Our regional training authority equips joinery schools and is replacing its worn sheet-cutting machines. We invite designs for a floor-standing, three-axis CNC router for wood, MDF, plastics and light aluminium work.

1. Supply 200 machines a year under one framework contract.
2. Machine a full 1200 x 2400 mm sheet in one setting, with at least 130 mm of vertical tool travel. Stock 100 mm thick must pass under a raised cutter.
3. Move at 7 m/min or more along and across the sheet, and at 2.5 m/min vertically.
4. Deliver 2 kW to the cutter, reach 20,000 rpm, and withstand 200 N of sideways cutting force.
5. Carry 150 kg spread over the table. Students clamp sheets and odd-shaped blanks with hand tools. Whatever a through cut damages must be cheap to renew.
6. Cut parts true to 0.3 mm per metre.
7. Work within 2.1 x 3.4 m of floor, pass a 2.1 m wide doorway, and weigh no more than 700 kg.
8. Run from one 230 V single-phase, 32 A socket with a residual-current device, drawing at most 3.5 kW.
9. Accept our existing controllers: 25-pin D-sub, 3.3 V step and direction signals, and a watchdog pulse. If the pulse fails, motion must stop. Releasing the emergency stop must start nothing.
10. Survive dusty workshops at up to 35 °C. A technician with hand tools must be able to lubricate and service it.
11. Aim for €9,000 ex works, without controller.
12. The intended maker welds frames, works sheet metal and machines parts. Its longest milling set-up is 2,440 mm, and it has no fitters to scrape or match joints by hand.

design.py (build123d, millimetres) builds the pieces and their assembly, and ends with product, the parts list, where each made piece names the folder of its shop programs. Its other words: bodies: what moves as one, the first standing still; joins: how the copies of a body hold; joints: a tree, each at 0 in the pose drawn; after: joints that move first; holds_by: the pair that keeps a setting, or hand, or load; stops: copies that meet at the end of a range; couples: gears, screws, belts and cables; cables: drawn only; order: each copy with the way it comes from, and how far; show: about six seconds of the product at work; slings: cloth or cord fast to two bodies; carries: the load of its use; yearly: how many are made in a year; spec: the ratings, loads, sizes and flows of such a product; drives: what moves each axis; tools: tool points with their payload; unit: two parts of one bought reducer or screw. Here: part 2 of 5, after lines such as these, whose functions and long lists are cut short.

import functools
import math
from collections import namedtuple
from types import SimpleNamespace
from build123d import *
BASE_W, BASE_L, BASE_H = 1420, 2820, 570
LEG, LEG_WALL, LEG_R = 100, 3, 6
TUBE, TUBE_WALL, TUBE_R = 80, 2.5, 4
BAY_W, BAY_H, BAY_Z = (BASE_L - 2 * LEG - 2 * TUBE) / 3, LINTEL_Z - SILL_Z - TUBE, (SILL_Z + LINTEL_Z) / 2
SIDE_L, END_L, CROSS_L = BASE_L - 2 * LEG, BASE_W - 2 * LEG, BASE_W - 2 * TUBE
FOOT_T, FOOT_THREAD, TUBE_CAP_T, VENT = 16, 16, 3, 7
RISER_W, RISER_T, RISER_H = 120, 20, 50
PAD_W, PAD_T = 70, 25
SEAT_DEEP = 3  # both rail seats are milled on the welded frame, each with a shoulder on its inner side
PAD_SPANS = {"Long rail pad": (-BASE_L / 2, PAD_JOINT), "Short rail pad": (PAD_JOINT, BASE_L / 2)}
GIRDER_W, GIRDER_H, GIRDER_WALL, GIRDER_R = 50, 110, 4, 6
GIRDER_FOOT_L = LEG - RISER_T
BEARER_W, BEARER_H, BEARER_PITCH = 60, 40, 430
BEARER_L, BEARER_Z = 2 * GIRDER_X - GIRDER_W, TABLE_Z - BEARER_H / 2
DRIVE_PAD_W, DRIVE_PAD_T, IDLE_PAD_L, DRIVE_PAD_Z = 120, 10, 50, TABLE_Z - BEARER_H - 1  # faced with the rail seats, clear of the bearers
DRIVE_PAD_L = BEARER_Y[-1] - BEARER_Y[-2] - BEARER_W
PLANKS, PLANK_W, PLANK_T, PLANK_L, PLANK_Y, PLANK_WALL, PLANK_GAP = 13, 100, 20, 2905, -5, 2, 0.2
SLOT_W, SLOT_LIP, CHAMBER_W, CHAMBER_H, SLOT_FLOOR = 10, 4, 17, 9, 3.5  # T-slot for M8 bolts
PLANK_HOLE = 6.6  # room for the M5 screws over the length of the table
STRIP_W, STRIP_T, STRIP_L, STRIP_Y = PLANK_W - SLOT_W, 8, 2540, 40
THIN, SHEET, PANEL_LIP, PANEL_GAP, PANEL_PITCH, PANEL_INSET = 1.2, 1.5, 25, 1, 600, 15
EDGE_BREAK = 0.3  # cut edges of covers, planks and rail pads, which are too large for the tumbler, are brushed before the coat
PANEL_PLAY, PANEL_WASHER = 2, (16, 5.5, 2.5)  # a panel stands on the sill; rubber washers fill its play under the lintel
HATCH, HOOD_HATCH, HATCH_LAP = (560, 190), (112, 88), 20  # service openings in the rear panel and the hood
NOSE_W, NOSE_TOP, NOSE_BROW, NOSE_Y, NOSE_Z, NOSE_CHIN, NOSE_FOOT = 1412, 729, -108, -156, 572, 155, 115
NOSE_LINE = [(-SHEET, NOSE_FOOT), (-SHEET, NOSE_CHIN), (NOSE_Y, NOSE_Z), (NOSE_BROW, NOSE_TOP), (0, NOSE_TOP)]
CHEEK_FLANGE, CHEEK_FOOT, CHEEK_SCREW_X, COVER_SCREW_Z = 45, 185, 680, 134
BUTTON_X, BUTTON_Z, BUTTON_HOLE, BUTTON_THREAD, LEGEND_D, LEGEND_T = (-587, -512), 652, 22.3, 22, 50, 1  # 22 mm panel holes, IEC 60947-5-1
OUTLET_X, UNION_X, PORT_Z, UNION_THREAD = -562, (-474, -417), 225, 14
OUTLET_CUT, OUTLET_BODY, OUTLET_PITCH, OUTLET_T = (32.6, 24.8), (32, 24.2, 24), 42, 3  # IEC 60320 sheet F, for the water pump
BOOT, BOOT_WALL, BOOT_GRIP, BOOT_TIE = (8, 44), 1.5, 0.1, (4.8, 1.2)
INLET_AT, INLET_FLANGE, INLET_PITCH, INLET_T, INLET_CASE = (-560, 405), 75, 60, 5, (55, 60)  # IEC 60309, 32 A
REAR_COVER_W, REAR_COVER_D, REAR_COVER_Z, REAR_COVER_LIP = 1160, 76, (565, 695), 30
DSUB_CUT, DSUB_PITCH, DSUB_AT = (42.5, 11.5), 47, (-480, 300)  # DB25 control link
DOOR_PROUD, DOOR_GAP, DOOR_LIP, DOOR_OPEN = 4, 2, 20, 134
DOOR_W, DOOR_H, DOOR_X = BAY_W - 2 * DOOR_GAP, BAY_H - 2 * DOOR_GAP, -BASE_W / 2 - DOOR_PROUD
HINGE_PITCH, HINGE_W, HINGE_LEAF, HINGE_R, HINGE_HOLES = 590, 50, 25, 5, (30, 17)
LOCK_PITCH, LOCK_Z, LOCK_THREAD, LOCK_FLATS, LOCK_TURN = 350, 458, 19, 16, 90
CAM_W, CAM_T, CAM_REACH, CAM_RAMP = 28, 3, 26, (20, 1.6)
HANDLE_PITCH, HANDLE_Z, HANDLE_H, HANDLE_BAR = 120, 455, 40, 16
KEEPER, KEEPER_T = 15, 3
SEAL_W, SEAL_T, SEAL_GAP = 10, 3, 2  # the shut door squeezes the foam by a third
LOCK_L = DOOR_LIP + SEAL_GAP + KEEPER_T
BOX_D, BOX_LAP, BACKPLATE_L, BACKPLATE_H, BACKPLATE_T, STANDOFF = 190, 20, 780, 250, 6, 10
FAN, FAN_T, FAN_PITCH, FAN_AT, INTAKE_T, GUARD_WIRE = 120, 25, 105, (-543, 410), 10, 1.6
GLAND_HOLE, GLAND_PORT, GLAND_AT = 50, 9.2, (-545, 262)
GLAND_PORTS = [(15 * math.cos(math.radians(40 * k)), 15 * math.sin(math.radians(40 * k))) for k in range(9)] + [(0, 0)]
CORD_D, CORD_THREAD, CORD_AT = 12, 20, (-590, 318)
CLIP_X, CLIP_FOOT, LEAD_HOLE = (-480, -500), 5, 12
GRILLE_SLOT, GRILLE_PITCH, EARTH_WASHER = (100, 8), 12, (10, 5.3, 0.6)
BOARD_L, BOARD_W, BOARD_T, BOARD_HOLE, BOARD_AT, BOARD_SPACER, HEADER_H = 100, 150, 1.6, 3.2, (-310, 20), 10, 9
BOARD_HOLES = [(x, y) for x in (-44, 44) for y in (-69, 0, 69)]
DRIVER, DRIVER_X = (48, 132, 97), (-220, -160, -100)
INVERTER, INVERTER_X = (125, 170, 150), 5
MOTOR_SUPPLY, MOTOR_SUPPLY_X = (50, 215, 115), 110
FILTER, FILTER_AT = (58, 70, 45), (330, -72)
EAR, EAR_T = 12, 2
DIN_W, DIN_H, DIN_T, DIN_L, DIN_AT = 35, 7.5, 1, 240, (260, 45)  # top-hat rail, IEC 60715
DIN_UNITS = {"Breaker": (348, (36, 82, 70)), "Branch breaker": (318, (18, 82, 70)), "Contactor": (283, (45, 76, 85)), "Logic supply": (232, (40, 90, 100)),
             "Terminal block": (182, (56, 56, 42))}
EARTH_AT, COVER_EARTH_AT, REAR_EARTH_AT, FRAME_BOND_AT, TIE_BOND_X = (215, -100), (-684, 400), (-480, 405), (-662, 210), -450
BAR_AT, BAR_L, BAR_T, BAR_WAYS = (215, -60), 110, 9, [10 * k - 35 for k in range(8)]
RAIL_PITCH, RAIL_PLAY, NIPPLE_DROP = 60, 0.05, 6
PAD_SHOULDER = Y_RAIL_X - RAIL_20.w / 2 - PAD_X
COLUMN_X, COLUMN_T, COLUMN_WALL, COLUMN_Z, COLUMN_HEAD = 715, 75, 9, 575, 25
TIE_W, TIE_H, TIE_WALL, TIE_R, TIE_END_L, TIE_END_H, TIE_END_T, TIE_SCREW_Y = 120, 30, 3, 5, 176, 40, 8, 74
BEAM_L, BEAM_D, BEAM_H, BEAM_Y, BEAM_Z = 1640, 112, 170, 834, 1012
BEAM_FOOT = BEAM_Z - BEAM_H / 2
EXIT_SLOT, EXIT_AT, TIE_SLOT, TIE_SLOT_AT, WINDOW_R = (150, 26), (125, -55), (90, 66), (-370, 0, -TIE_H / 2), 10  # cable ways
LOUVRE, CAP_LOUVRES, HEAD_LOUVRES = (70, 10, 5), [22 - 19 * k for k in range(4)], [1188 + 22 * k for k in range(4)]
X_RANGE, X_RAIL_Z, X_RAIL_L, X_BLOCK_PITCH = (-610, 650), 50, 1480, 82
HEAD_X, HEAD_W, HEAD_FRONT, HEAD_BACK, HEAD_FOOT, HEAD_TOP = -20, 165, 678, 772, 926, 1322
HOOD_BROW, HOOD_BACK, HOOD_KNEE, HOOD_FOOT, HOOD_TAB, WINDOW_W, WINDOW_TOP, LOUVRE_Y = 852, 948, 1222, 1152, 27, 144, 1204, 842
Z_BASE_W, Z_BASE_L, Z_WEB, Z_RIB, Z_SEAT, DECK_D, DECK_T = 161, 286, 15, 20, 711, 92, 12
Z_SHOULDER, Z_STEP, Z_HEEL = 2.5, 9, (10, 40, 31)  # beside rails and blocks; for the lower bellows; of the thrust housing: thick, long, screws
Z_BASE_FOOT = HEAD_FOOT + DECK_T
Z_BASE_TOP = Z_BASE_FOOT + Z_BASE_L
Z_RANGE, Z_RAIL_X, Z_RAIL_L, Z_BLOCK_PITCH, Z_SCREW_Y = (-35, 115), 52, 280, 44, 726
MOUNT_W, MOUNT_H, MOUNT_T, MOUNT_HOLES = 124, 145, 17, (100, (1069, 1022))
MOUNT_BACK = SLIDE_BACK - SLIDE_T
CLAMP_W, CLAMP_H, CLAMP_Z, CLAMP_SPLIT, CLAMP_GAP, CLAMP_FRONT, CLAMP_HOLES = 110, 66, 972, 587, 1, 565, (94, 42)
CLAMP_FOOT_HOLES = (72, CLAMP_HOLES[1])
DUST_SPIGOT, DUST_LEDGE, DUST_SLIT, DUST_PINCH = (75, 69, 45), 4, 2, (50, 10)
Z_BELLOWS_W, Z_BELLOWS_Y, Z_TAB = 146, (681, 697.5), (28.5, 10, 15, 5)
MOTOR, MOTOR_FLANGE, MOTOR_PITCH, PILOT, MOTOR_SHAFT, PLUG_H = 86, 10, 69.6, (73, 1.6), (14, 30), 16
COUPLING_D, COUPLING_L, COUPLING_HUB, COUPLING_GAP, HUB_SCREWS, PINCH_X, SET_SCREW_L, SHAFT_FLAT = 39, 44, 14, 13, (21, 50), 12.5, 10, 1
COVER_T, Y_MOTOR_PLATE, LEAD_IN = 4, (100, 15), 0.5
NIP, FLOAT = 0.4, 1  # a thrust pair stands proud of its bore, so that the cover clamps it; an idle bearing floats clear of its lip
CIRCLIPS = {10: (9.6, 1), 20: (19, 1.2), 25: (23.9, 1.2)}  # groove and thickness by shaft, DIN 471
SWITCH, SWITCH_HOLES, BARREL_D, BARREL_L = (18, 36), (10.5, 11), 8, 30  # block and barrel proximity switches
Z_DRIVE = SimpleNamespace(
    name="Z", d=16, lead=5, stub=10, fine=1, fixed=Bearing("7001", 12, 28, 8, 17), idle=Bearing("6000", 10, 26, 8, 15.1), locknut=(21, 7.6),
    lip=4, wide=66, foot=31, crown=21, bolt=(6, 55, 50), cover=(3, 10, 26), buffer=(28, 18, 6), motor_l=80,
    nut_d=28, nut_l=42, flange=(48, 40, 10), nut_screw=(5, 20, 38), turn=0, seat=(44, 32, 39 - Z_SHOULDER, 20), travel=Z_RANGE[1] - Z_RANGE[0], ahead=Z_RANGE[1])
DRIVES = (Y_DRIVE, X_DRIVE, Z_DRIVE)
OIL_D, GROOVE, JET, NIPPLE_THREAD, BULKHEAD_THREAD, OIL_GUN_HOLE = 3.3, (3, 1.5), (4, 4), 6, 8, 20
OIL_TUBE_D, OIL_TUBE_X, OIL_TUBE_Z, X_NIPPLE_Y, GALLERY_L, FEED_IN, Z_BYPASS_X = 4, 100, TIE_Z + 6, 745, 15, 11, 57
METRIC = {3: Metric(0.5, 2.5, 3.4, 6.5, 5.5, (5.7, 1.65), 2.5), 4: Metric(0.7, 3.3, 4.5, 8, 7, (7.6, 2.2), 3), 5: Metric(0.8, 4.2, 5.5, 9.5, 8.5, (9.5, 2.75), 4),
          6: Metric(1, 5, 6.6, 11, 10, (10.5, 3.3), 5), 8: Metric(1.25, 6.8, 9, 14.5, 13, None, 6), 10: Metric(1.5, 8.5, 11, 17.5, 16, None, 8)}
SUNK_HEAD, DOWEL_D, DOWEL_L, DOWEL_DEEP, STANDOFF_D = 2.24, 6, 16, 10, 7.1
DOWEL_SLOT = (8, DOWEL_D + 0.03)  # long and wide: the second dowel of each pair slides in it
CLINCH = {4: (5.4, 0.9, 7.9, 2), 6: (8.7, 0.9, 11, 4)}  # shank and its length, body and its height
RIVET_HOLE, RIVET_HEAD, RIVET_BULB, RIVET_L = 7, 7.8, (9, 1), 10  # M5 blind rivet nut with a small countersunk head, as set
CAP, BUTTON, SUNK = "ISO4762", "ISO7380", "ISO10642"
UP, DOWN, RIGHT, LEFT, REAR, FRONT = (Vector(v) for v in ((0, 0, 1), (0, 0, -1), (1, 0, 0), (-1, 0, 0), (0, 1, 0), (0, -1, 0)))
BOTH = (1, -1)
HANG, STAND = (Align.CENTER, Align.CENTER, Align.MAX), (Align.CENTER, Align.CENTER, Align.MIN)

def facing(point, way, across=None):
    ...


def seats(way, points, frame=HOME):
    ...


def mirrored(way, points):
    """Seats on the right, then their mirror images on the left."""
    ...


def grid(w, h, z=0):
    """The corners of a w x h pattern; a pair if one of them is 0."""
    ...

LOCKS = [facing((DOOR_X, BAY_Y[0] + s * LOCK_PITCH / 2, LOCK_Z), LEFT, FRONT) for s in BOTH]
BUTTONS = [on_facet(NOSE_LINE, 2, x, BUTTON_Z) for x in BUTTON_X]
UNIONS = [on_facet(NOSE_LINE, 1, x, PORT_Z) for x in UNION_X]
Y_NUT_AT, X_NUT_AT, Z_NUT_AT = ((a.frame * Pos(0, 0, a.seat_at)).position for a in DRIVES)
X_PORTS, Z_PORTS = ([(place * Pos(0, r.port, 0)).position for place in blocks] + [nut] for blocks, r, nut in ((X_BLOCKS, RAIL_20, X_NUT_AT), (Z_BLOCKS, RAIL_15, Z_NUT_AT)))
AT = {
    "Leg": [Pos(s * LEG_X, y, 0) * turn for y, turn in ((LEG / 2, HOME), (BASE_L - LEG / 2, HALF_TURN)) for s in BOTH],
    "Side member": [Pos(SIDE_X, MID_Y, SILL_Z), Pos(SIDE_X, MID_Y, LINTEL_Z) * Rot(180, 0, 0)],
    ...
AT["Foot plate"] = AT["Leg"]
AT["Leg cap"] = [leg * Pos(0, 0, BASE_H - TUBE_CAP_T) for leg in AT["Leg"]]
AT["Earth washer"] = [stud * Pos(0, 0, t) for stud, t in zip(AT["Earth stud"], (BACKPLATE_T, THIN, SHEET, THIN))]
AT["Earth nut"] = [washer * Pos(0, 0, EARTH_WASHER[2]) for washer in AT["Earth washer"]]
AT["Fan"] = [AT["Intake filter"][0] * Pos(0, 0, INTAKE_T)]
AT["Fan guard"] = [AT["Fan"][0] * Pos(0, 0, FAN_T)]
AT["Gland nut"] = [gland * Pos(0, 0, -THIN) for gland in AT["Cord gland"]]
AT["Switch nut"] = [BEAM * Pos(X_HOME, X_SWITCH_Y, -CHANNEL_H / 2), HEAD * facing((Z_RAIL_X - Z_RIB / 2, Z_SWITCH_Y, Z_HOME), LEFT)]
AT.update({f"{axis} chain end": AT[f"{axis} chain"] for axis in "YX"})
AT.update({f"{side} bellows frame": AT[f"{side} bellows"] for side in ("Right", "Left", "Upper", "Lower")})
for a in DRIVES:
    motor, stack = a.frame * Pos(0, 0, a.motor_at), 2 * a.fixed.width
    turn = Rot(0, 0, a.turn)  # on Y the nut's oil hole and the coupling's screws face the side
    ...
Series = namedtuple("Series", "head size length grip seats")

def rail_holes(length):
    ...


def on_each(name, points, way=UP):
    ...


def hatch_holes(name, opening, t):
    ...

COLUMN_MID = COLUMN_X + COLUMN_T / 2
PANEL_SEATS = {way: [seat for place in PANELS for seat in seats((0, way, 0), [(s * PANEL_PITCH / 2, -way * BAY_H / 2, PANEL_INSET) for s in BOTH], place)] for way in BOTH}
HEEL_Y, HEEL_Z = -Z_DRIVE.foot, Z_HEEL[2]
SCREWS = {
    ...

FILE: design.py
    "Bellows top screw": Series(CAP, 3, 16, DECK_T, seats(UP, [(HEAD_X + s * 54, sum(Z_BELLOWS_Y) / 2, Z_BASE_TOP) for s in BOTH])),
    "Bellows foot screw": Series(BUTTON, 3, 6, DECK_T - Z_STEP, seats(DOWN, [(HEAD_X + s * 54, sum(Z_BELLOWS_Y) / 2, Z_BASE_FOOT - Z_STEP) for s in BOTH])),
    "Z heel screw": Series(CAP, 6, 20, Z_HEEL[0], on_each("Z fixed housing", [(s * Z_DRIVE.bolt[2] / 2, HEEL_Y, HEEL_Z) for s in BOTH], REAR)),
    "Head screw": Series(BUTTON, 5, 10, SHEET, seats(REAR, [(HEAD_X + k * 70, HEAD_BACK, HOOD_FOOT - HOOD_TAB + 10) for k in (-1, 0, 1)])),
    "Hood hatch screw": Series(BUTTON, 4, 8, 2 * SHEET, hatch_holes("Hood hatch", HOOD_HATCH, SHEET)),
    "Mount screw": Series(CAP, 6, 25, MOUNT_T - 6, seats(FRONT, [(HEAD_X + s * MOUNT_HOLES[0] / 2, MOUNT_BACK, z) for s in BOTH for z in MOUNT_HOLES[1]])),
    "Clamp foot screw": Series(CAP, 6, 25, MOUNT_T - 6.5, seats(REAR, [(HEAD_X + x, MOUNT_BACK - MOUNT_T, CLAMP_Z + z) for x, z, _ in grid(*CLAMP_FOOT_HOLES)])),
    "Dust hood screw": Series(CAP, 4, 25, 15, on_each("Dust hood", [(-DUST_SLIT / 2, *DUST_PINCH)], RIGHT)),
    "Clamp screw": Series(CAP, 6, 30, CLAMP_SPLIT - CLAMP_FRONT - 6, seats(FRONT, [(HEAD_X + x, CLAMP_SPLIT, CLAMP_Z + z) for x, z, _ in grid(*CLAMP_HOLES)])),
}
for a in DRIVES:
    size, length, span = a.bolt
    ends = [(a.frame, 2 * a.fixed.width), (a.idle_end, a.idle.width)][:1 if a is Z_DRIVE else 2]
    SCREWS[f"{a.name} housing screw"] = Series(CAP, size, length, a.foot + a.crown - size - 1, [seat for end, t in ends for seat in seats(REAR, [(s * span / 2, -a.foot, (t - a.lip) / 2) for s in BOTH], end)])
    SCREWS[f"{a.name} cover screw"] = Series(CAP, *a.cover[:2], COVER_T + NIP, on_each(f"{a.name} bearing cover", grid(a.cover[2], a.cover[2], -NIP)))
    SCREWS[f"{a.name} nut screw"] = Series(CAP, *a.nut_screw[:2], a.flange[2], on_each(f"{a.name} ball nut", grid(*[a.nut_screw[2] / math.sqrt(2)] * 2, a.flange[2]), DOWN))
    SCREWS[f"{a.name} motor screw"] = Series(CAP, 5, 20, MOTOR_FLANGE, on_each(f"{a.name} motor", grid(MOTOR_PITCH, MOTOR_PITCH)))
    SCREWS[f"{a.name} pinch screw"] = Series(CAP, 4, 16, 7.5, on_each(f"{a.name} coupling", [(PINCH_X, -0.5, -z) for z in HUB_SCREWS], REAR))
del AT["Z idle housing"]  # the foot plate holds that bearing
AT.update({name: [seat * Pos(0, 0, s.grip) for seat in s.seats] for name, s in SCREWS.items()})
for nut, screw in (("Cheek nut", "Cheek screw"), ("Inlet nut", "Inlet screw"), ("Outlet nut", "Outlet screw"), ("Socket nut", "Socket screw"), ("Hinge nut", "Door hinge screw"),
                   ("Rear hatch nut", "Rear hatch screw"), ("Hood hatch nut", "Hood hatch screw")):
    AT[nut] = [seat * Rot(180, 0, 0) for seat in SCREWS[screw].seats]
AT["Bond washer"] = SCREWS["Frame earth screw"].seats + SCREWS["Tie earth screw"].seats
AT["Panel washer"] = PANEL_SEATS[-1]
# All tubes but the girders are too thin to tap, so their screws go into rivet nuts
RIVET_NUTS = {"Rivet nut": (TUBE_WALL, ("Panel screw", "Panel top screw", "Middle cover screw", "Rear cover screw", "Plank screw", "Sill hinge screw", "Y tray screw", "Frame earth screw")),
              "Leg rivet nut": (LEG_WALL, ("Cover screw",)), "Tie rivet nut": (TIE_WALL, ("Hanger screw", "Tie earth screw"))}
AT.update({nut: [seat for name in names for seat in SCREWS[name].seats] for nut, (_, names) in RIVET_NUTS.items()})
BEAM_DOWELS = mirrored(UP, [(COLUMN_MID, BEAM_Y + y, BEAM_FOOT) for y in (-46, -18)])
SADDLE_DOWELS = seats(FRONT, [(HEAD_X, HEAD_BACK, BEAM_Z + s * 60) for s in BOTH])
HEEL_DOWELS = on_each("Z fixed housing", [(s * 12, HEEL_Y, HEEL_Z) for s in BOTH], REAR)
AT.update({name: [seat * Pos(0, 0, -DOWEL_L / 2) for seat in pins] for name, pins in (("Beam dowel", BEAM_DOWELS), ("Saddle dowel", SADDLE_DOWELS), ("Heel dowel", HEEL_DOWELS))})

# The oil grooves, as lines of (x, z) through the jets and the feed from each nipple
X_FEED, Z_FEED = (AT[name][0].position.X - FEED_IN for name in ("X nipple", "Z nipple"))
X_GROOVES = [[(X_PORTS[k].X, X_PORTS[k].Z) for k in pair] for pair in ((0, 1), (2, 3))] + [
    [(X_NUT_AT.X, BEAM_Z + s * X_RAIL_Z) for s in BOTH], [(X_NUT_AT.X, BEAM_Z), (X_FEED, BEAM_Z)]]
Z_GROOVES = [[(HEAD_X + x, Z_PORTS[row].Z) for x, row in ((Z_RAIL_X, 0), (Z_BYPASS_X, 0), (Z_BYPASS_X, 1), (-Z_BYPASS_X, 1), (-Z_BYPASS_X, 0), (-Z_RAIL_X, 0))],
             [(HEAD_X, Z_PORTS[1].Z), (HEAD_X, Z_NUT_AT.Z)]]

# ---------------------------------------------------------------- features


def bore(places, d, depth, top=0):
    """Holes along each place's z, from top downward."""
    with Locations(*[place * Pos(0, 0, top) for place in places]):
        Cylinder(d / 2, depth, align=HANG, mode=Mode.SUBTRACT)


def within(piece, places):
    return [AT[piece][0].inverse() * place for place in places]


def clearance(piece, *names, sunk=0):
    """Clearance holes for these screws, with a counterbore so deep."""
    for s in (SCREWS[name] for name in names):
        bore(within(piece, s.seats), METRIC[s.size].clear, s.grip, s.grip)
        if sunk:
            bore(within(piece, s.seats), METRIC[s.size].sink, sunk, s.grip + sunk)


def thread_depth(s):
    return math.ceil(s.length - s.grip + 1.5 * METRIC[s.size].pitch)


def tapped(piece, *names, wall=0):
    """Tapped holes for these screws: through a wall, or blind with the tap drill running on."""
    for s in (SCREWS[name] for name in names):
        bore(within(piece, s.seats), s.size, wall or thread_depth(s))
        if not wall:
            bore(within(piece, s.seats), METRIC[s.size].drill, thread_depth(s) + math.ceil(2 * METRIC[s.size].pitch))


def rivet_holes(piece, *names, wall=TUBE_WALL):
    """Countersunk holes for the rivet nuts of these screws."""
    for s in (SCREWS[name] for name in names):
        bore(within(piece, s.seats), RIVET_HOLE, wall)
        with Locations(*within(piece, s.seats)):
            Cone(RIVET_HOLE / 2, RIVET_HEAD / 2, (RIVET_HEAD - RIVET_HOLE) / 2, align=HANG, mode=Mode.SUBTRACT)


def clinch_holes(piece, nuts, size, t):
    bore(within(piece, AT[nuts]), CLINCH[size][0], t)


def dowel_pairs(piece, pins):
    """For each pair of dowels: the place of its round hole, and that of its slot, whose x points at the hole."""
    places = within(piece, pins)
    return [(hole, facing(slot.position, Plane(slot).z_dir, hole.position - slot.position)) for hole, slot in zip(places[::2], places[1::2])]


def hole_and_slot(piece, pins, depth):
    """The side that goes onto pressed dowels: a reamed hole places it, and a slot clocks it and takes up the scatter of their pitch."""
    with BuildSketch() as sketch:
        SlotOverall(*DOWEL_SLOT)
    for hole, slot in dowel_pairs(piece, pins):
        bore([hole], DOWEL_D, depth, depth)
        extrude(slot * sketch.sketch, depth, mode=Mode.SUBTRACT)


def oil_port(piece, name, size, deep, length):
    """Threads for these jets, nipples or fittings; the tap drill runs on as the oil way."""
    bore(within(piece, AT[name]), size, deep)
    bore(within(piece, AT[name]), METRIC[size].drill, length)


def oil_gallery(piece, name):
    """The way in from a nipple; it ends in the drill's point."""
    oil_port(piece, name, NIPPLE_THREAD, 8, GALLERY_L)
    with Locations(*within(piece, [place * Pos(0, 0, -GALLERY_L) for place in AT[name]])):
        Cone(0.1, METRIC[NIPPLE_THREAD].drill / 2, 1.45, align=HANG, mode=Mode.SUBTRACT)


def oil_grooves(piece, lines, y, feed, deep):
    """Grooves in a plate's back, which lies at y, and the hole that meets the gallery from the nipple."""
    width, depth = GROOVE
    with BuildSketch() as sketch:
        for a, b in (pair for line in lines for pair in zip(line, line[1:])):
            SlotCenterPoint(((a[0] + b[0]) / 2, (a[1] + b[1]) / 2), b, width)
    extrude(within(piece, [Location(Plane.XZ.offset(-y))])[0] * sketch.sketch, depth, dir=FRONT, mode=Mode.SUBTRACT)
    bore(within(piece, seats(REAR, [(feed[0], y, feed[1])])), OIL_D, deep)


def lead_in(place, d):
    with Locations(place):
        Cone(d / 2 - LEAD_IN, d / 2, LEAD_IN, align=HANG, mode=Mode.SUBTRACT)


def block(x, y, z, mode=Mode.ADD):
    """A box between these limits."""
    with Locations((sum(x) / 2, sum(y) / 2, sum(z) / 2)):
        Box(abs(x[1] - x[0]), abs(y[1] - y[0]), abs(z[1] - z[0]), mode=mode)


def about(size):
    return -size / 2, size / 2


def rod(d, z0, z1, at=(0, 0), mode=Mode.ADD):
    with Locations((*at, min(z0, z1))):
        Cylinder(d / 2, abs(z1 - z0), align=STAND, mode=mode)


def hexagon(across, z0, z1, at=(0, 0), mode=Mode.ADD):
    with BuildSketch(Plane.XY.offset(z0)) as sketch, Locations(at):
        RegularPolygon(across / 2, 6, major_radius=False)
    extrude(sketch.sketch, z1 - z0, mode=mode)


def outline(points, radii=0):
    """A polygon with its corners rounded: one radius, or one for each corner."""
    radii = radii if isinstance(radii, list) else [radii] * len(points)
    with BuildSketch() as sketch:
        turning = sum(a[0] * b[1] - b[0] * a[1] for a, b in zip(points, points[1:] + points[:1]))
        Polygon(*(points if turning > 0 else points[::-1]), align=None)
        for point, radius in zip(points, radii):
            if radius:
                fillet(sketch.vertices().sort_by_distance((*point, 0))[0], radius)
    return sketch.sketch


def beside(line, gap, closed=False):
    """The line that runs this far to the right of a polyline."""
    points = [Vector(p) for p in line]
    sides = [(b - a).normalized().cross(UP) for a, b in zip(points, points[1:] + points[:1] * closed)]
    pairs = zip(sides[-1:] + sides, sides) if closed else zip(sides[:1] + sides, sides + sides[-1:])
    return [tuple(p + (m + n) * (gap / (1 + m.dot(n))))[:2] for p, (m, n) in zip(points, pairs)]


def folded(line, t):
    """Section of a sheet that lies to the right of this line, bent to an inside radius of one thickness."""
    points = [Vector(p) for p in line]
    radii = [0] + [t if (b - a).cross(c - b).Z > 0 else 2 * t for a, b, c in zip(points, points[1:], points[2:])] + [0]
    return outline(line + beside(line, t)[::-1], radii + [r and 3 * t - r for r in radii[::-1]])


def channel(w, depth):
    """The outside of a channel that opens upward."""
    return [(w / 2, depth), (w / 2, 0), (-w / 2, 0), (-w / 2, depth)]


def pan(w, h, depth, t, lip=0):
    """A pan that opens toward +z, with relieved corners; lip turns the two long walls outward."""
    long_walls = [(h / 2 + lip, depth - t), (h / 2, depth - t), (h / 2, 0), (-h / 2, 0), (-h / 2, depth - t), (-h / 2 - lip, depth - t)] if lip else channel(h, depth)
    extrude(Plane.YZ * folded(long_walls, t), w / 2 - 3 * t, both=True)
    extrude(Plane.XZ * folded(channel(w, depth), t), h / 2 - 3 * t, both=True)


def break_edges(p, t):
    """Chamfers both sides of a sheet's cut edges. An unfinished piece is the plain sheet, from which its blank is laid out."""
    sides = {edge: [] for edge in p.edges() if abs(edge.length - t) > 0.01}
    for face in p.faces():
        for edge in face.edges():
            if edge in sides:
                sides[edge].append(face.normal_at(edge.position_at(0.5)))
    chamfer([edge for edge, (a, b) in sides.items() if a.dot(b) < 0.5], EDGE_BREAK)


def tube(plane, w, h, length, wall=TUBE_WALL, r=TUBE_R):
    with BuildSketch() as section:
        RectangleRounded(w, h, r)
        RectangleRounded(w - 2 * wall, h - 2 * wall, r - wall, mode=Mode.SUBTRACT)
    extrude(plane * section.sketch, length / 2, both=True)


def louvres(places):
    """Punched louvres on the face at each place's z = 0, open toward its -y."""
    length, width, rise = LOUVRE
    for sink, mode in ((0, Mode.ADD), (SHEET, Mode.SUBTRACT)):
        with Locations(*[place * Pos(0, 0, -sink) * Rot(90, 0, 0) for place in places]):
            Wedge(length, rise, width, rise, width, length - rise, width, align=(Align.CENTER, Align.MIN, Align.CENTER), mode=mode)


# ---------------------------------------------------------------- base


def make_leg():
    with BuildPart() as p:
        tube(Plane.XY.offset((BASE_H + FOOT_T - TUBE_CAP_T) / 2), LEG, LEG, BASE_H - FOOT_T - TUBE_CAP_T, LEG_WALL, LEG_R)
        rivet_holes("Leg", "Cover screw", wall=LEG_WALL)
    return p.part


def tube_cap(w, h, r, t):
    """A plate that is welded onto the end of a tube and ground flush."""
    with BuildSketch() as sketch:
        RectangleRounded(w, h, r)
    extrude(sketch.sketch, t)


def make_foot_plate():
    with BuildPart() as p:
        tube_cap(LEG, LEG, LEG_R, FOOT_T)
        rod(FOOT_THREAD, 0, FOOT_T, mode=Mode.SUBTRACT)  # for a levelling foot
    return p.part


def make_leg_cap():
    with BuildPart() as p:
        tube_cap(LEG, LEG, LEG_R, TUBE_CAP_T)
    return p.part


def make_girder_cap():
    with BuildPart() as p:
        tube_cap(GIRDER_W, GIRDER_H, GIRDER_R, TUBE_CAP_T)
    return p.part


def member(name, plane, length, *screws):
    """An 80 mm member of the base with the holes for what is screwed to it."""
    with BuildPart() as p:
        tube(plane, TUBE, TUBE, length)
        rivet_holes(name, *screws)
    return p.part


def make_side_member():
    return member("Side member", Plane.XZ, SIDE_L, "Panel screw")


def make_door_sill():
    return member("Door sill", Plane.XZ, SIDE_L, "Panel screw", "Sill hinge screw", "Frame earth screw")


def make_door_lintel():
    return member("Door lintel", Plane.XZ, SIDE_L, "Panel top screw")


def make_front_member():
    return member("Front member", Plane.YZ, END_L, "Middle cover screw")


def make_rear_sill():
    return member("Rear sill", Plane.YZ, END_L, "Panel screw", "Y tray screw")


def make_rear_lintel():
    return member("Rear lintel", Plane.YZ, END_L, "Panel top screw", "Rear cover screw")


def make_cross_member():
    return member("Cross member", Plane.YZ, CROSS_L, "Y tray screw")


def make_post():
    with BuildPart() as p:
        tube(Plane.XY, TUBE, TUBE, BAY_H)
        bore([facing((-TUBE / 2, 0, 0), LEFT)], VENT, TUBE_WALL)  # vent
    return p.part


def keeper_angle(length):
    """Four angles frame the bay: the door shuts on their foam, and the cams of its locks turn behind the top one"""
    with BuildPart() as p:
        block((0, KEEPER), about(length), (0, KEEPER_T))
        block((0, KEEPER_T), about(length), (0, KEEPER))
    return p.part


def make_door_keeper():
    return keeper_angle(BAY_W)


def make_door_jamb():
    return keeper_angle(BAY_H - 2 * KEEPER)


def make_door_seal():
    with BuildPart() as p:
        with BuildSketch():
            Rectangle(BAY_W, BAY_H)
            Rectangle(BAY_W - 2 * SEAL_W, BAY_H - 2 * SEAL_W, mode=Mode.SUBTRACT)
        extrude(amount=SEAL_T)
    return p.part


def make_riser():
    with BuildPart() as p:
        Box(RISER_W, RISER_T, RISER_H)
        clearance("Riser", "Cheek screw")
    return p.part


def make_girder_foot():
    """Builds the girder's end into the leg. Between such feet 150 kg on the table and the gantry sag it by 0.2 mm; its own weight's sag is milled out"""
    with BuildPart() as p:
        tube(Plane.XY, GIRDER_W, GIRDER_FOOT_L, RISER_H, GIRDER_WALL, GIRDER_R)
    return p.part


def girder(name, *screws):
    with BuildPart() as p:
        tube(Plane.XZ, GIRDER_W, GIRDER_H, BASE_L, GIRDER_WALL, GIRDER_R)
        tapped(name, *screws, wall=GIRDER_WALL)
    return p.part


def make_right_girder():
    return girder("Right girder", "Edge plank screw")


def make_left_girder():
    return girder("Left girder", "Edge plank screw", "Y target screw")


def rail_pad(name):
    """The rail is pressed against the shoulder of its seat while it is screwed down."""
    with BuildPart() as p:
        block(about(PAD_W), PAD_SPANS[name], (0, PAD_T))
        block((PAD_SHOULDER, PAD_W / 2), PAD_SPANS[name], (PAD_T - SEAT_DEEP, PAD_T), Mode.SUBTRACT)
        chamfer(max(p.faces(), key=lambda face: abs(face.center().Y)).edges(), EDGE_BREAK)
        tapped(name, "Y rail screw")
    return p.part


def make_long_rail_pad():
    return rail_pad("Long rail pad")


def make_short_rail_pad():
    return rail_pad("Short rail pad")


def bearer(name, *screws):
    with BuildPart() as p:
        tube(Plane.YZ, BEARER_W, BEARER_H, BEARER_L)
        rivet_holes(name, *screws)
    return p.part


def make_bearer():
    return bearer("Bearer", "Plank screw")


def make_rear_bearer():
    return bearer("Rear bearer", "Plank screw", "Rear cover screw")


def make_drive_pad():
    """Carries the fixed bearing and the motor of the Y screw under the table."""
    with BuildPart() as p:
        Box(DRIVE_PAD_W, DRIVE_PAD_L, DRIVE_PAD_T, align=STAND)
        tapped("Drive pad", "Y housing screw", wall=DRIVE_PAD_T)
        clearance("Drive pad", "Y plate screw")
    return p.part


def make_idle_pad():
    with BuildPart() as p:
        Box(DRIVE_PAD_W, IDLE_PAD_L, DRIVE_PAD_T, align=STAND)
        tapped("Idle pad", "Y housing screw", wall=DRIVE_PAD_T)
    return p.part


def plank_section():
    """Outline and cells of the table extrusion: a T-slot between two hollow wings."""
    edge, roof = (PLANK_W - PLANK_GAP) / 2, PLANK_T - SLOT_LIP
    slot = [(SLOT_W / 2, PLANK_T), (SLOT_W / 2, roof), (CHAMBER_W / 2, roof), (CHAMBER_W / 2, roof - CHAMBER_H), (SLOT_W / 2, roof - CHAMBER_H), (SLOT_W / 2, SLOT_FLOOR)]
    half = [(edge, 0), (edge, PLANK_T)] + slot
    cell = [(CHAMBER_W / 2 + 2.5, PLANK_WALL), (edge - PLANK_WALL, PLANK_WALL), (edge - PLANK_WALL, PLANK_T - PLANK_WALL), (CHAMBER_W / 2 + 2.5, PLANK_T - PLANK_WALL)]
    return half + [(-x, z) for x, z in half[::-1]], [[(s * x, z) for x, z in cell] for s in BOTH]


def make_table_plank():
    rim, cells = plank_section()
    with BuildPart() as p:
        extrude(Plane.XZ * outline(rim), -PLANK_L)
        for cell in cells:
            extrude(Plane.XZ * outline(cell), -PLANK_L, mode=Mode.SUBTRACT)
        chamfer(p.edges().filter_by(Plane.XZ), EDGE_BREAK)
        bore(within("Table plank", SCREWS["Edge plank screw"].seats), PLANK_HOLE, SLOT_FLOOR, SLOT_FLOOR)
    return p.part


def make_facing_strip():
    with BuildPart() as p:
        block(about(STRIP_W), (0, STRIP_L), (0, STRIP_T))
    return p.part


# ---------------------------------------------------------------- panels, covers and door


def infill(length):
    """A panel for a bay of this length, with a flange on the sill and one under the lintel."""
    top, foot = BAY_H / 2 - PANEL_PLAY, -BAY_H / 2
    extrude(Plane.YZ * folded([(top, PANEL_LIP), (top, 0), (foot, 0), (foot, PANEL_LIP)], THIN), length / 2 - PANEL_GAP, both=True)


def make_side_panel(finished=True):
    with BuildPart() as p:
        infill(BAY_W)
        if finished:
            break_edges(p, THIN)
        clearance("Side panel", "Panel screw", "Panel top screw")
    return p.part


def cut_out(piece, place, size, depth, r=2):
    with BuildSketch() as sketch:
        RectangleRounded(*size, r)
    extrude(within(piece, [place])[0] * sketch.sketch, -depth, mode=Mode.SUBTRACT)


def make_rear_panel(finished=True):
    with BuildPart() as p:
        infill(END_L)
        cut_out("Rear panel", AT["Rear hatch"][0], HATCH, THIN, WINDOW_R)
        if finished:
            break_edges(p, THIN)
        clearance("Rear panel", "Panel screw", "Panel top screw", "Socket screw", "Inlet screw")
        cut_out("Rear panel", AT["Control socket"][0], (DSUB_CUT[0] - 1.5, DSUB_CUT[1]), THIN)
        bore(within("Rear panel", AT["Mains inlet"]), INLET_CASE[0] + 1, THIN)
        clinch_holes("Rear panel", "Rear hatch nut", 4, THIN)
        bore(within("Rear panel", AT["Earth stud"][3:]), 5, THIN, THIN)
    return p.part


def hatch(name, opening, t, finished):
    with BuildPart() as p:
        with BuildSketch():
            RectangleRounded(opening[0] + 2 * HATCH_LAP, opening[1] + 2 * HATCH_LAP, 5)
        extrude(amount=t)
        if finished:
            break_edges(p, t)
        clearance(name, f"{name} screw")
    return p.part


def make_rear_hatch(finished=True):
    """Comes off from outside, for the Y nut, coupling, bearing and chain"""
    return hatch("Rear hatch", HATCH, THIN, finished)


def grille(plane, rows, depth):
    with BuildSketch() as sketch, GridLocations(0, GRILLE_PITCH, 1, rows):
        SlotOverall(*GRILLE_SLOT)
    extrude(plane * sketch.sketch, -depth, mode=Mode.SUBTRACT)


def make_rear_cover(finished=True):
    """Closes the end of the table frame over the Y motor"""
    with BuildPart() as p:
        pan(REAR_COVER_W, REAR_COVER_Z[1] - REAR_COVER_Z[0], REAR_COVER_D, THIN, REAR_COVER_LIP)
        grille(Plane.XY.offset(THIN), 7, THIN)
        if finished:
            break_edges(p, THIN)
        clearance("Rear cover", "Rear cover screw")
    return p.part


def make_front_cover(finished=True):
    with BuildPart() as p:
        extrude(Plane.YZ * folded(NOSE_LINE, SHEET), NOSE_W / 2, both=True)
        if finished:
            break_edges(p, SHEET)
        bore(BUTTONS, BUTTON_HOLE, SHEET)
        bore(UNIONS, UNION_THREAD + 0.5, SHEET)
        cut_out("Front cover", AT["Pump outlet"][0], OUTLET_CUT, SHEET)
        clearance("Front cover", "Cover screw", "Middle cover screw", "Outlet screw")
    return p.part


def make_right_cheek():
    """Welded into the end of the front cover; its flange takes a screw from behind the riser."""
    inside = beside(NOSE_LINE, SHEET)
    with BuildPart() as p:
        extrude(Plane.XY.offset(CHEEK_FOOT) * folded([(-CHEEK_FLANGE, 0), (0, 0), (0, NOSE_Y)], SHEET), NOSE_TOP - CHEEK_FOOT)
        extrude(Plane.YZ * outline(inside[1:], [0, SHEET, SHEET, 0]), -CHEEK_FLANGE, mode=Mode.INTERSECT)
        clinch_holes("Right cheek", "Cheek nut", 6, SHEET)
    return p.part


def make_left_cheek():
    with BuildPart() as p:
        add(mirror(make_right_cheek(), Plane.YZ, mode=Mode.PRIVATE))
        bore(within("Left cheek", AT["Earth stud"][2:3]), 5, SHEET, SHEET)
    return p.part


def double_d(d, flats):
    with BuildSketch() as sketch:
        Circle(d / 2)
        Rectangle(flats, d + 1, mode=Mode.INTERSECT)
    return sketch.sketch


def make_door():
    with BuildPart() as p:
        pan(DOOR_W, DOOR_H, DOOR_LIP, THIN)
        mirror(about=Plane.XY, mode=Mode.REPLACE)
        for place in within("Door", LOCKS):
            extrude(place * double_d(LOCK_THREAD + 0.3, LOCK_FLATS + 0.3), -THIN, mode=Mode.SUBTRACT)  # keys the barrel
        bore(within("Door", AT["Earth stud"][1:2]), 5, THIN, THIN)
        clearance("Door", "Door hinge screw", "Handle screw")
    return p.part


def hinge_leaf(side, thick, knuckles):
    """One leaf of a surface hinge about x; side is +1 for the door's leaf."""
    block(about(HINGE_W), (side * (HINGE_R + 0.5), side * HINGE_LEAF), (-thick, 0))
    for x0, x1 in knuckles:
        block((x0, x1), (0, side * HINGE_LEAF), (-HINGE_R, 0))
        with Locations(((x0 + x1) / 2, 0, 0)):
            Cylinder(HINGE_R, x1 - x0, rotation=(0, 90, 0))


def make_frame_leaf():
    with BuildPart() as p:
        hinge_leaf(-1, HINGE_R + DOOR_PROUD, [(-HINGE_W / 2, -HINGE_W / 5), (HINGE_W / 5, HINGE_W / 2)])
        Cylinder(2, HINGE_W, rotation=(0, 90, 0))
        clearance("Frame leaf", "Sill hinge screw")
    return p.part


def make_door_leaf():
    with BuildPart() as p:
        hinge_leaf(1, HINGE_R, [about(0.4 * HINGE_W - 0.2)])
        Cylinder(2.04, HINGE_W, rotation=(0, 90, 0), mode=Mode.SUBTRACT)
        clearance("Door leaf", "Door hinge screw")
    return p.part


def make_handle():
    half = (HANDLE_PITCH + HANDLE_BAR) / 2
    with BuildPart() as p:
        line = [(-half, 0), (-half, HANDLE_H), (half, HANDLE_H), (half, 0)]
        extrude(Plane.XZ * outline(line + beside(line, HANDLE_BAR - 2)[::-1], [0, 22, 22, 0, 0, 8, 8, 0]), HANDLE_BAR / 2 + 2, both=True)
        fillet([e for e in p.edges() if abs(e.center().Y) > HANDLE_BAR / 2 and e.center().Z > 1], 4)
        tapped("Handle", "Handle screw")
    return p.part


def make_lock_barrel():
    with BuildPart() as p:
        Cone(11.5, 9, 4, align=STAND)
        extrude(double_d(LOCK_THREAD, LOCK_FLATS), 0.1 - LOCK_L)
        rod(12, 4, -LOCK_L, mode=Mode.SUBTRACT)
        rod(14, 4, 1.9, mode=Mode.SUBTRACT)
    return p.part


def make_lock_plug():
    """The lock's cylinder with its key; a square at the back turns the cam."""
    back = -LOCK_L
    with BuildPart() as p:
        rod(11.92, 2, back)
        rod(13.9, 2, 4)
        block(about(7.9), about(7.9), (back, back - CAM_T))
        block(about(8), about(2), (4, 14))
        with Locations((0, 0, 23)):
            Cylinder(11, 2, rotation=(90, 0, 0))
        bore([facing((0, 0, back - CAM_T), DOWN)], SCREWS["Cam screw"].size, 10)
    return p.part


def make_lock_cam():
    """Its ramp draws the door onto the foam over 45 degrees of the key, which asks 0.35 N m at 50 N"""
    run, rise = CAM_RAMP
    with BuildPart() as p:
        with BuildSketch():
            Circle(CAM_REACH)
            with Locations((0, -10)):
                Rectangle(CAM_W, 2 * CAM_REACH, align=(Align.CENTER, Align.MIN), mode=Mode.INTERSECT)
        extrude(amount=-CAM_T)
        block(about(8), about(8), (0, -CAM_T), Mode.SUBTRACT)
        extrude(Plane.XZ.offset(-CAM_REACH) * outline([(CAM_W / 2 - run, 0), (CAM_W / 2, 0), (CAM_W / 2, -rise)]), CAM_REACH - 10, mode=Mode.SUBTRACT)
    return p.part


def panel_nut(thread, across, t):
    with BuildPart() as p:
        hexagon(across, 0, -t)
        rod(thread, 0, -t, mode=Mode.SUBTRACT)
    return p.part


def make_legend_ring():
    with BuildPart() as p:
        rod(LEGEND_D, 0, LEGEND_T)
        rod(BUTTON_HOLE, 0, LEGEND_T, mode=Mode.SUBTRACT)
    return p.part


def make_button():
    """Bezel, threaded neck and contact block of a 22 mm switch."""
    with BuildPart() as p:
        rod(29, LEGEND_T, 11)
        chamfer(p.edges().sort_by(Axis.Z)[-1], 1.5)
        rod(BUTTON_THREAD, LEGEND_T, -16)
        block(about(15), about(15), (-16, -42))
        rod(22, 11, 5, mode=Mode.SUBTRACT)
    return p.part


def make_start_cap():
    with BuildPart() as p:
        rod(22, 5, 14)
        fillet(p.edges().sort_by(Axis.Z)[-1], 1.5)
    return p.part


def make_stop_mushroom():
    with BuildPart() as p:
        rod(38, 18, 30)
        fillet(p.edges().sort_by(Axis.Z)[-1], 7)
        rod(22, 5, 18)
        rod(15, 30, 29, mode=Mode.SUBTRACT)
    return p.part


def round_outlet(grow):
    with BuildSketch() as sketch:
        RectangleRounded(OUTLET_BODY[0] + 2 * grow, OUTLET_BODY[1] + 2 * grow, 2.5 + grow)
    return sketch.sketch

def make_pump_outlet():
    half = [(-17, 14), (17, 14), (OUTLET_PITCH / 2 + 7.5, 0)]
    with BuildPart() as p:
        extrude(outline(half + [(-x, -y) for x, y in half], [5, 5, 7] * 2), OUTLET_T)
        extrude(round_outlet(0), -OUTLET_BODY[2])
        with BuildSketch(Plane.XY.offset(OUTLET_T)):
            RectangleRounded(28, 20, 2)
            Polygon((-12, -8), (12, -8), (12, 3), (7, 8), (-7, 8), (-12, 3), align=None, mode=Mode.SUBTRACT)
            with Locations((-7, -2), (7, -2), (0, 2)):
                Rectangle(2.2, 5)
        extrude(amount=-16, mode=Mode.SUBTRACT)
        clearance("Pump outlet", "Outlet screw")
    return p.part


def make_outlet_boot():
    """Shuts fingers, dust and water out from the outlet's terminals"""
    mouth, end = BOOT
    with BuildPart() as p:
        extrude(Plane.XY.offset(-mouth) * round_outlet(BOOT_WALL), mouth - end)
        extrude(Plane.XY.offset(-mouth) * round_outlet(-BOOT_GRIP), mouth - end + BOOT_WALL, mode=Mode.SUBTRACT)
        rod(7, -end, -mouth, mode=Mode.SUBTRACT)
    return p.part


def make_boot_clamp():
    """A cable tie, drawn tight round the boot"""
    (width, t), plane = BOOT_TIE, Plane.XY.offset(-BOOT[0] - 4)
    with BuildPart() as p:
        extrude(plane * round_outlet(BOOT_WALL + t), -width)
        with Locations(plane * Pos(0, OUTLET_BODY[1] / 2 + BOOT_WALL, -width / 2)):
            Box(8, 5, width + 2, align=(Align.CENTER, Align.MIN, Align.CENTER))
        extrude(plane * round_outlet(BOOT_WALL - BOOT_GRIP), -width, mode=Mode.SUBTRACT)
    return p.part


def make_mains_inlet():
    """Shroud with three pins outside; inside, a closed terminal case with its cord gland"""
    across, depth = INLET_CASE
    with BuildPart() as p:
        with BuildSketch():
            RectangleRounded(INLET_FLANGE, INLET_FLANGE, 7)
        extrude(amount=INLET_T)
        rod(57, INLET_T, INLET_T + 46)
        rod(50, INLET_T, INLET_T + 46, mode=Mode.SUBTRACT)
        for turn, d in ((30, 6), (150, 6), (270, 8)):
            rod(d, INLET_T, INLET_T + 44, tuple(Vector(12.5, 0).rotate(Axis.Z, turn))[:2])
        rod(across, 0, -depth)
        hexagon(24, -depth, -depth - 15)
        clearance("Mains inlet", "Inlet screw")
    return p.part


def make_control_socket():
    with BuildPart() as p:
        with BuildSketch():
            RectangleRounded(53, 12.6, 4.3)
        extrude(amount=1)
        with BuildSketch():
            RectangleRounded(DSUB_CUT[0] - 2.5, DSUB_CUT[1] - 0.5, 2.5)
        extrude(amount=-9)
        extrude(outline([(-19.2, 4), (19.2, 4), (17.8, -4), (-17.8, -4)], 2), 7)
        clearance("Control socket", "Socket screw")
    return p.part


def make_hose_union():
    """Bulkhead push-in union for 8 mm tube."""
    with BuildPart() as p:
        hexagon(17, 0, 5)
        rod(UNION_THREAD, 12, -20)
        rod(10, 12, 14)
        rod(13.5, 14, 17)  # release collar
        rod(8.2, 17, -20, mode=Mode.SUBTRACT)
    return p.part


def grommet(hole, bore_d, wall):
    with BuildPart() as p:
        rod(hole + 4, 1.5, -wall - 1.5)
        rod(hole + 4, 0, -wall, mode=Mode.SUBTRACT)
        rod(hole, 0, -wall)
        rod(bore_d, 1.5, -wall - 1.5, mode=Mode.SUBTRACT)
    return p.part


def make_edge_trim():
    """A rubber channel round the cable window of the tie."""
    with BuildPart() as p:
        for grow, z0, z1, mode in ((2, 1, -TIE_WALL - 1, Mode.ADD), (2, 0, -TIE_WALL, Mode.SUBTRACT), (0, 0, -TIE_WALL, Mode.ADD), (-1, 1, -TIE_WALL - 1, Mode.SUBTRACT)):
            with BuildSketch(Plane.XY.offset(z0)):
                RectangleRounded(TIE_SLOT[0] + 2 * grow, TIE_SLOT[1] + 2 * grow, WINDOW_R + grow)
            extrude(amount=z1 - z0, mode=mode)
    return p.part


# ---------------------------------------------------------------- electrics


def make_box_gland():
    """Each port is a membrane that grips and seals its cable; all are drawn open"""
    with BuildPart() as p:
        rod(GLAND_HOLE + 6, 0, 3)
        rod(GLAND_HOLE, 0, -THIN)
        rod(GLAND_HOLE + 2, -THIN, -THIN - 1.5)
        bore([Pos(port) for port in GLAND_PORTS], GLAND_PORT, 10, 3)
    return p.part


def make_cord_gland():
    with BuildPart() as p:
        rod(CORD_THREAD, 0, -9)
        hexagon(24, 0, 4)
        rod(CORD_THREAD, 4, 10)
        hexagon(24, 10, 22)
        rod(CORD_D, -9, 22, mode=Mode.SUBTRACT)
    return p.part


def cable_clip(d):
    height = CLIP_FOOT + d / 2
    with BuildPart() as p:
        Box(d + 10, 18, 2, align=STAND)
        block(about(d + 4), about(6), (0, height))
        with Locations((0, 0, height)):
            Cylinder(d / 2 + 2, 6, rotation=(90, 0, 0))
            Cylinder(d / 2 + 0.2, 6, rotation=(90, 0, 0), mode=Mode.SUBTRACT)
    return p.part


def make_intake_filter():
    """A cassette between the wall and the fan. Its mat pulls out toward the door and is left out"""
    with BuildPart() as p:
        with BuildSketch():
            RectangleRounded(FAN, FAN, 6)
            Circle(FAN / 2 - 2, mode=Mode.SUBTRACT)
            Rectangle(3, FAN)
        extrude(amount=INTAKE_T)
        clearance("Intake filter", "Fan screw")
    return p.part


def make_dust_filter():
    """A magnetic frame over the air outlet; its mesh is left out"""
    with BuildPart() as p:
        with BuildSketch():
            RectangleRounded(FAN, FAN, 4)
            Rectangle(FAN - 14, FAN - 14, mode=Mode.SUBTRACT)
            Rectangle(3, FAN)
        extrude(amount=2)
    return p.part


def make_fan_guard():
    with BuildPart() as p:
        with BuildSketch():
            for radius in range(FAN // 2 - 4, 10, -9):
                Circle(radius)
                Circle(radius - GUARD_WIRE, mode=Mode.SUBTRACT)
            for turn in (45, -45):
                Rectangle(FAN_PITCH * math.sqrt(2), GUARD_WIRE, rotation=turn)
            with GridLocations(FAN_PITCH, FAN_PITCH, 2, 2):
                Circle(4.5)
        extrude(amount=GUARD_WIRE)
        clearance("Fan guard", "Guard screw")
    return p.part


def make_electrical_box():
    """Floor, back and roof of the cabinet. With its two ends it is welded into the bay, whose tubes are clamped against it; the seams take sealant."""
    with BuildPart() as p:
        extrude(Plane.YZ * folded(channel(BAY_H, BOX_D + BOX_LAP), THIN), BAY_W / 2 - THIN, both=True)
        bore(within("Electrical box", AT["Box standoff"]), STANDOFF_D, THIN, THIN)
    return p.part


def make_box_end():
    """Both ends take the same plate: air comes in at the rear one and leaves at the front one."""
    with BuildPart() as p:
        extrude(Plane.YZ * outline(channel(BAY_H, BOX_D + BOX_LAP), [0, 2 * THIN, 2 * THIN, 0]), THIN)
        bore(within("Box end", AT["Box gland"]), GLAND_HOLE, THIN)
        bore(within("Box end", AT["Cord gland"]), CORD_THREAD + 0.4, THIN)
        grille(Plane(within("Box end", AT["Intake filter"])[0]), 9, THIN)
        clearance("Box end", "Fan screw")
    return p.part


def make_earth_bar():
    """Each earth lead has a hole and a screw of its own."""
    with BuildPart() as p:
        Box(BAR_L, BAR_T, BAR_T, align=STAND)
        for x in BAR_WAYS:
            rod(6, BAR_T, BAR_T + 3, (x, 0))
        bore(seats(REAR, [(x, BAR_T / 2, BAR_T / 2) for x in BAR_WAYS]), 5.2, BAR_T)
        clearance("Earth bar", "Earth bar screw")
    return p.part


def make_backplate():
    with BuildPart() as p:
        with BuildSketch():
            RectangleRounded(BACKPLATE_L, BACKPLATE_H, 5)
        extrude(amount=-BACKPLATE_T)
        clearance("Backplate", "Backplate screw")
        tapped("Backplate", "Unit screw", "DIN rail screw", "Earth bar screw", wall=BACKPLATE_T)
        bore(within("Backplate", AT["Board spacer"]), 3, BACKPLATE_T)
        bore([Pos(*EARTH_AT)], 5, BACKPLATE_T)
    return p.part


def make_fan():
    with BuildPart() as p:
        with BuildSketch():
            RectangleRounded(FAN, FAN, 6)
            Circle(FAN / 2 - 2, mode=Mode.SUBTRACT)
            Circle(21)
        extrude(amount=FAN_T)
        with Locations((0, 0, FAN_T / 2)), PolarLocations(39.5, 7):
            Box(39, 26, 1.5, rotation=(35, 0, 0))
        tapped("Fan", "Fan screw", wall=FAN_T)
    return p.part


def cased_unit(name, size, fins=0):
    """A case on two ears, with a terminal strip on its front and cooling slots along its side."""
    w, h, d = size
    Box(w, h + 2 * EAR + 2, EAR_T, align=STAND)
    Box(w, h, d - 10, align=STAND)
    block(about(w / 2), (-h / 2 + 6, h / 2 - 6 if h > 2 * w else -h / 4), (0, d))
    for k in range(fins):
        block((w / 2 - 10, w / 2), about(h), (8 + 8 * k, 12 + 8 * k), Mode.SUBTRACT)
    clearance(name, "Unit screw")


def make_stepper_driver():
    with BuildPart() as p:
        cased_unit("Stepper driver", DRIVER, 9)
    return p.part


def make_motor_supply():
    with BuildPart() as p:
        cased_unit("Motor supply", MOTOR_SUPPLY, 4)
    return p.part


def make_mains_filter():
    with BuildPart() as p:
        cased_unit("Mains filter", FILTER)
    return p.part


def make_inverter():
    with BuildPart() as p:
        cased_unit("Inverter", INVERTER, 5)
        block(about(76), (0, 70), (0, INVERTER[2] - 4))  # keypad
        rod(16, 0, INVERTER[2] + 4, (-20, 40))
    return p.part


def make_din_rail():
    with BuildPart() as p:
        block(about(DIN_L), about(DIN_W - 8), (0, DIN_H))
        block(about(DIN_L), about(DIN_W), (DIN_H - DIN_T, DIN_H))
        block(about(DIN_L), about(DIN_W - 8 - 2 * DIN_T), (DIN_T, DIN_H), Mode.SUBTRACT)
        clearance("DIN rail", "DIN rail screw")
    return p.part


def din_unit(name):
    """A rail-mounted unit: terminal shoulders above and below, and a clip round the rail's lips."""
    w, h, d = DIN_UNITS[name][1]
    with BuildPart() as p:
        block(about(w), about(h), (-4, 0.7 * d))
        block(about(w), about(0.55 * h), (0, d))
        block(about(w), about(DIN_W), (-DIN_T, 0), Mode.SUBTRACT)
        block(about(w), about(DIN_W - 1.2), (-4, 0), Mode.SUBTRACT)
    return p.part


def make_board_spacer():
    with BuildPart() as p:
        hexagon(5, 0, BOARD_SPACER)
        rod(3, 0, -5)
        rod(3, BOARD_SPACER, BOARD_SPACER - 7, mode=Mode.SUBTRACT)
    return p.part


def make_interface_board():
    with BuildPart() as p:
        Box(BOARD_L, BOARD_W, BOARD_T, align=STAND)
        bore([Pos(point) for point in BOARD_HOLES], BOARD_HOLE, BOARD_T, BOARD_T)
    return p.part


def make_y_switch():
    with BuildPart() as p:
        block((-SWITCH[1], 0), about(SWITCH[0]), (0, SWITCH[0]))
        chamfer(p.edges().filter_by(Axis.X).group_by(Axis.Z)[-1], 1)
        clearance("Y switch", "Y switch screw")
    return p.part


def barrel_switch():
    with BuildPart() as p:
        rod(BARREL_D, 0, BARREL_L)
    return p.part


# ---------------------------------------------------------------- guides and drives


def rail_section(r, play=0):
    half = [(r.w / 2, 0), (r.w / 2, 0.28 * r.h), (r.w / 2 - 2.5, 0.42 * r.h), (r.w / 2 - 2.5, 0.58 * r.h), (r.w / 2, 0.72 * r.h), (r.w / 2, r.h - 1.5), (r.w / 2 - 1.5, r.h)]
    return outline(beside(half + [(-x, z) for x, z in half[::-1]], play, closed=True))


def rail(r, length):
    with BuildPart() as p:
        extrude(Plane.XZ * rail_section(r), length / 2, both=True)
        holes = [Pos(point) for point in rail_holes(length)]
        bore(holes, r.hole, r.h, r.h)
        bore(holes, r.sink, r.h - r.grip, r.h)
    return p.part


def guide_block(r, nipple=False):
    """Steel body between two ball returns with their wipers. Oil enters one return by a nipple in its end, or from above through an O-ring."""
    with BuildPart() as p:
        with BuildSketch() as returns, Locations((0, (r.under + r.block_h - 0.6) / 2)):
            Rectangle(r.block_w - 1, r.block_h - 0.6 - r.under)
            chamfer(returns.vertices(), 1.5)
        extrude(Plane.XZ * returns.sketch, r.block_l / 2, both=True)
        block(about(r.block_w), about(r.body), (r.under, r.block_h))
        extrude(Plane.XZ * rail_section(r, RAIL_PLAY), r.block_l, both=True, mode=Mode.SUBTRACT)
        bore([Pos(point) for point in grid(*r.holes, r.block_h)], r.screw, r.thread)
        heads = [facing((x, s * r.block_l / 2, r.block_h / 2), (0, s, 0)) for s in BOTH for x in about(r.block_w - 11)]
        with BuildSketch(*map(Plane, heads)):  # the wipers' sunk screws
            Circle(3)
            Circle(2.5, mode=Mode.SUBTRACT)
            RegularPolygon(1.1, 6)
        extrude(amount=-1, mode=Mode.SUBTRACT)
        if nipple:
            bore(within("Y block", AT["Y nipple"][:1]), NIPPLE_THREAD, 8)
        else:
            rod(6, r.block_h - 1, r.block_h, (0, r.port))
            rod(OIL_D, r.block_h - 3, r.block_h, (0, r.port), Mode.SUBTRACT)
    return p.part


def nipple(thread, inside):
    """Cone nipple to DIN 71412; its ball valve is left out"""
    with BuildPart() as p:
        rod(thread, 0, -inside)
        hexagon(thread + 1, 0, 3)
        rod(4.5, 3, 7)
        rod(6.5, 6, 10)
        chamfer(p.edges().filter_by(GeomType.CIRCLE).filter_by_position(Axis.Z, 6, 10).group_by(SortBy.RADIUS)[-1], 0.8)
        rod(2, -inside, 10, mode=Mode.SUBTRACT)
    return p.part


def make_column_nipple():
    """Its shank passes through the wall and ends in a socket for the tube."""
    with BuildPart() as p:
        add(nipple(BULKHEAD_THREAD, COLUMN_WALL + 5))
        rod(OIL_TUBE_D, -4, -COLUMN_WALL - 5, mode=Mode.SUBTRACT)
    return p.part


def make_oil_fitting():
    with BuildPart() as p:
        rod(NIPPLE_THREAD, 0, -5.5)
        hexagon(10, 0, 4)
        rod(9, 4, 15)
        rod(OIL_TUBE_D, 4, 15, mode=Mode.SUBTRACT)
        rod(2, -5.5, 4, mode=Mode.SUBTRACT)
    return p.part


def make_jet():
    with BuildPart() as p:
        rod(JET[0], 0, -JET[1])
        hexagon(2, 0, -2, mode=Mode.SUBTRACT)
        rod(0.5, 0, -JET[1], mode=Mode.SUBTRACT)
    return p.part


def thread_end(a):
    return 2 * a.fixed.width + a.locknut[1] + 2


def ball_screw(a):
    """Rolled screw with machined ends; its ball track is drawn plain"""
    tip, far, (groove, clip) = a.motor_at - COUPLING_GAP - COUPLING_L + COUPLING_HUB, -a.length - a.idle.width, CIRCLIPS[a.idle.bore]
    with BuildPart() as p:
        rod(a.d, -a.length + 2, 0)
        rod(min(a.d, a.idle.ring - 0.6), -a.length, 0)
        rod(a.fixed.bore, 0, thread_end(a))
        rod(a.stub, 0, tip)
        rod(a.idle.bore, far, 0)
        rod(groove, far - 4, far)
        rod(a.idle.bore, far - 4, far - clip - 0.1)
        chamfer([p.edges().filter_by(GeomType.CIRCLE).sort_by(Axis.Z)[k] for k in (0, -1)], LEAD_IN)
        block(about(a.stub), (a.stub / 2 - SHAFT_FLAT, a.stub), (tip - COUPLING_HUB, tip), Mode.SUBTRACT)
    return p.part


def ball_nut(a):
    """Flanged nut to DIN 69051, with its oil hole in the body."""
    across, flats, t = a.flange
    with BuildPart() as p:
        with BuildSketch():
            Circle(across / 2)
            Rectangle(flats, across + 1, mode=Mode.INTERSECT)
        extrude(amount=t)
        rod(a.nut_d - 0.03, t, a.nut_l)
        rod(a.d + 0.1, 0, a.nut_l, mode=Mode.SUBTRACT)
        clearance(f"{a.name} ball nut", f"{a.name} nut screw")
        bore([facing((0, a.nut_d / 2, t + a.seat[1] / 2), REAR)], OIL_D, a.nut_d / 2)
    return p.part
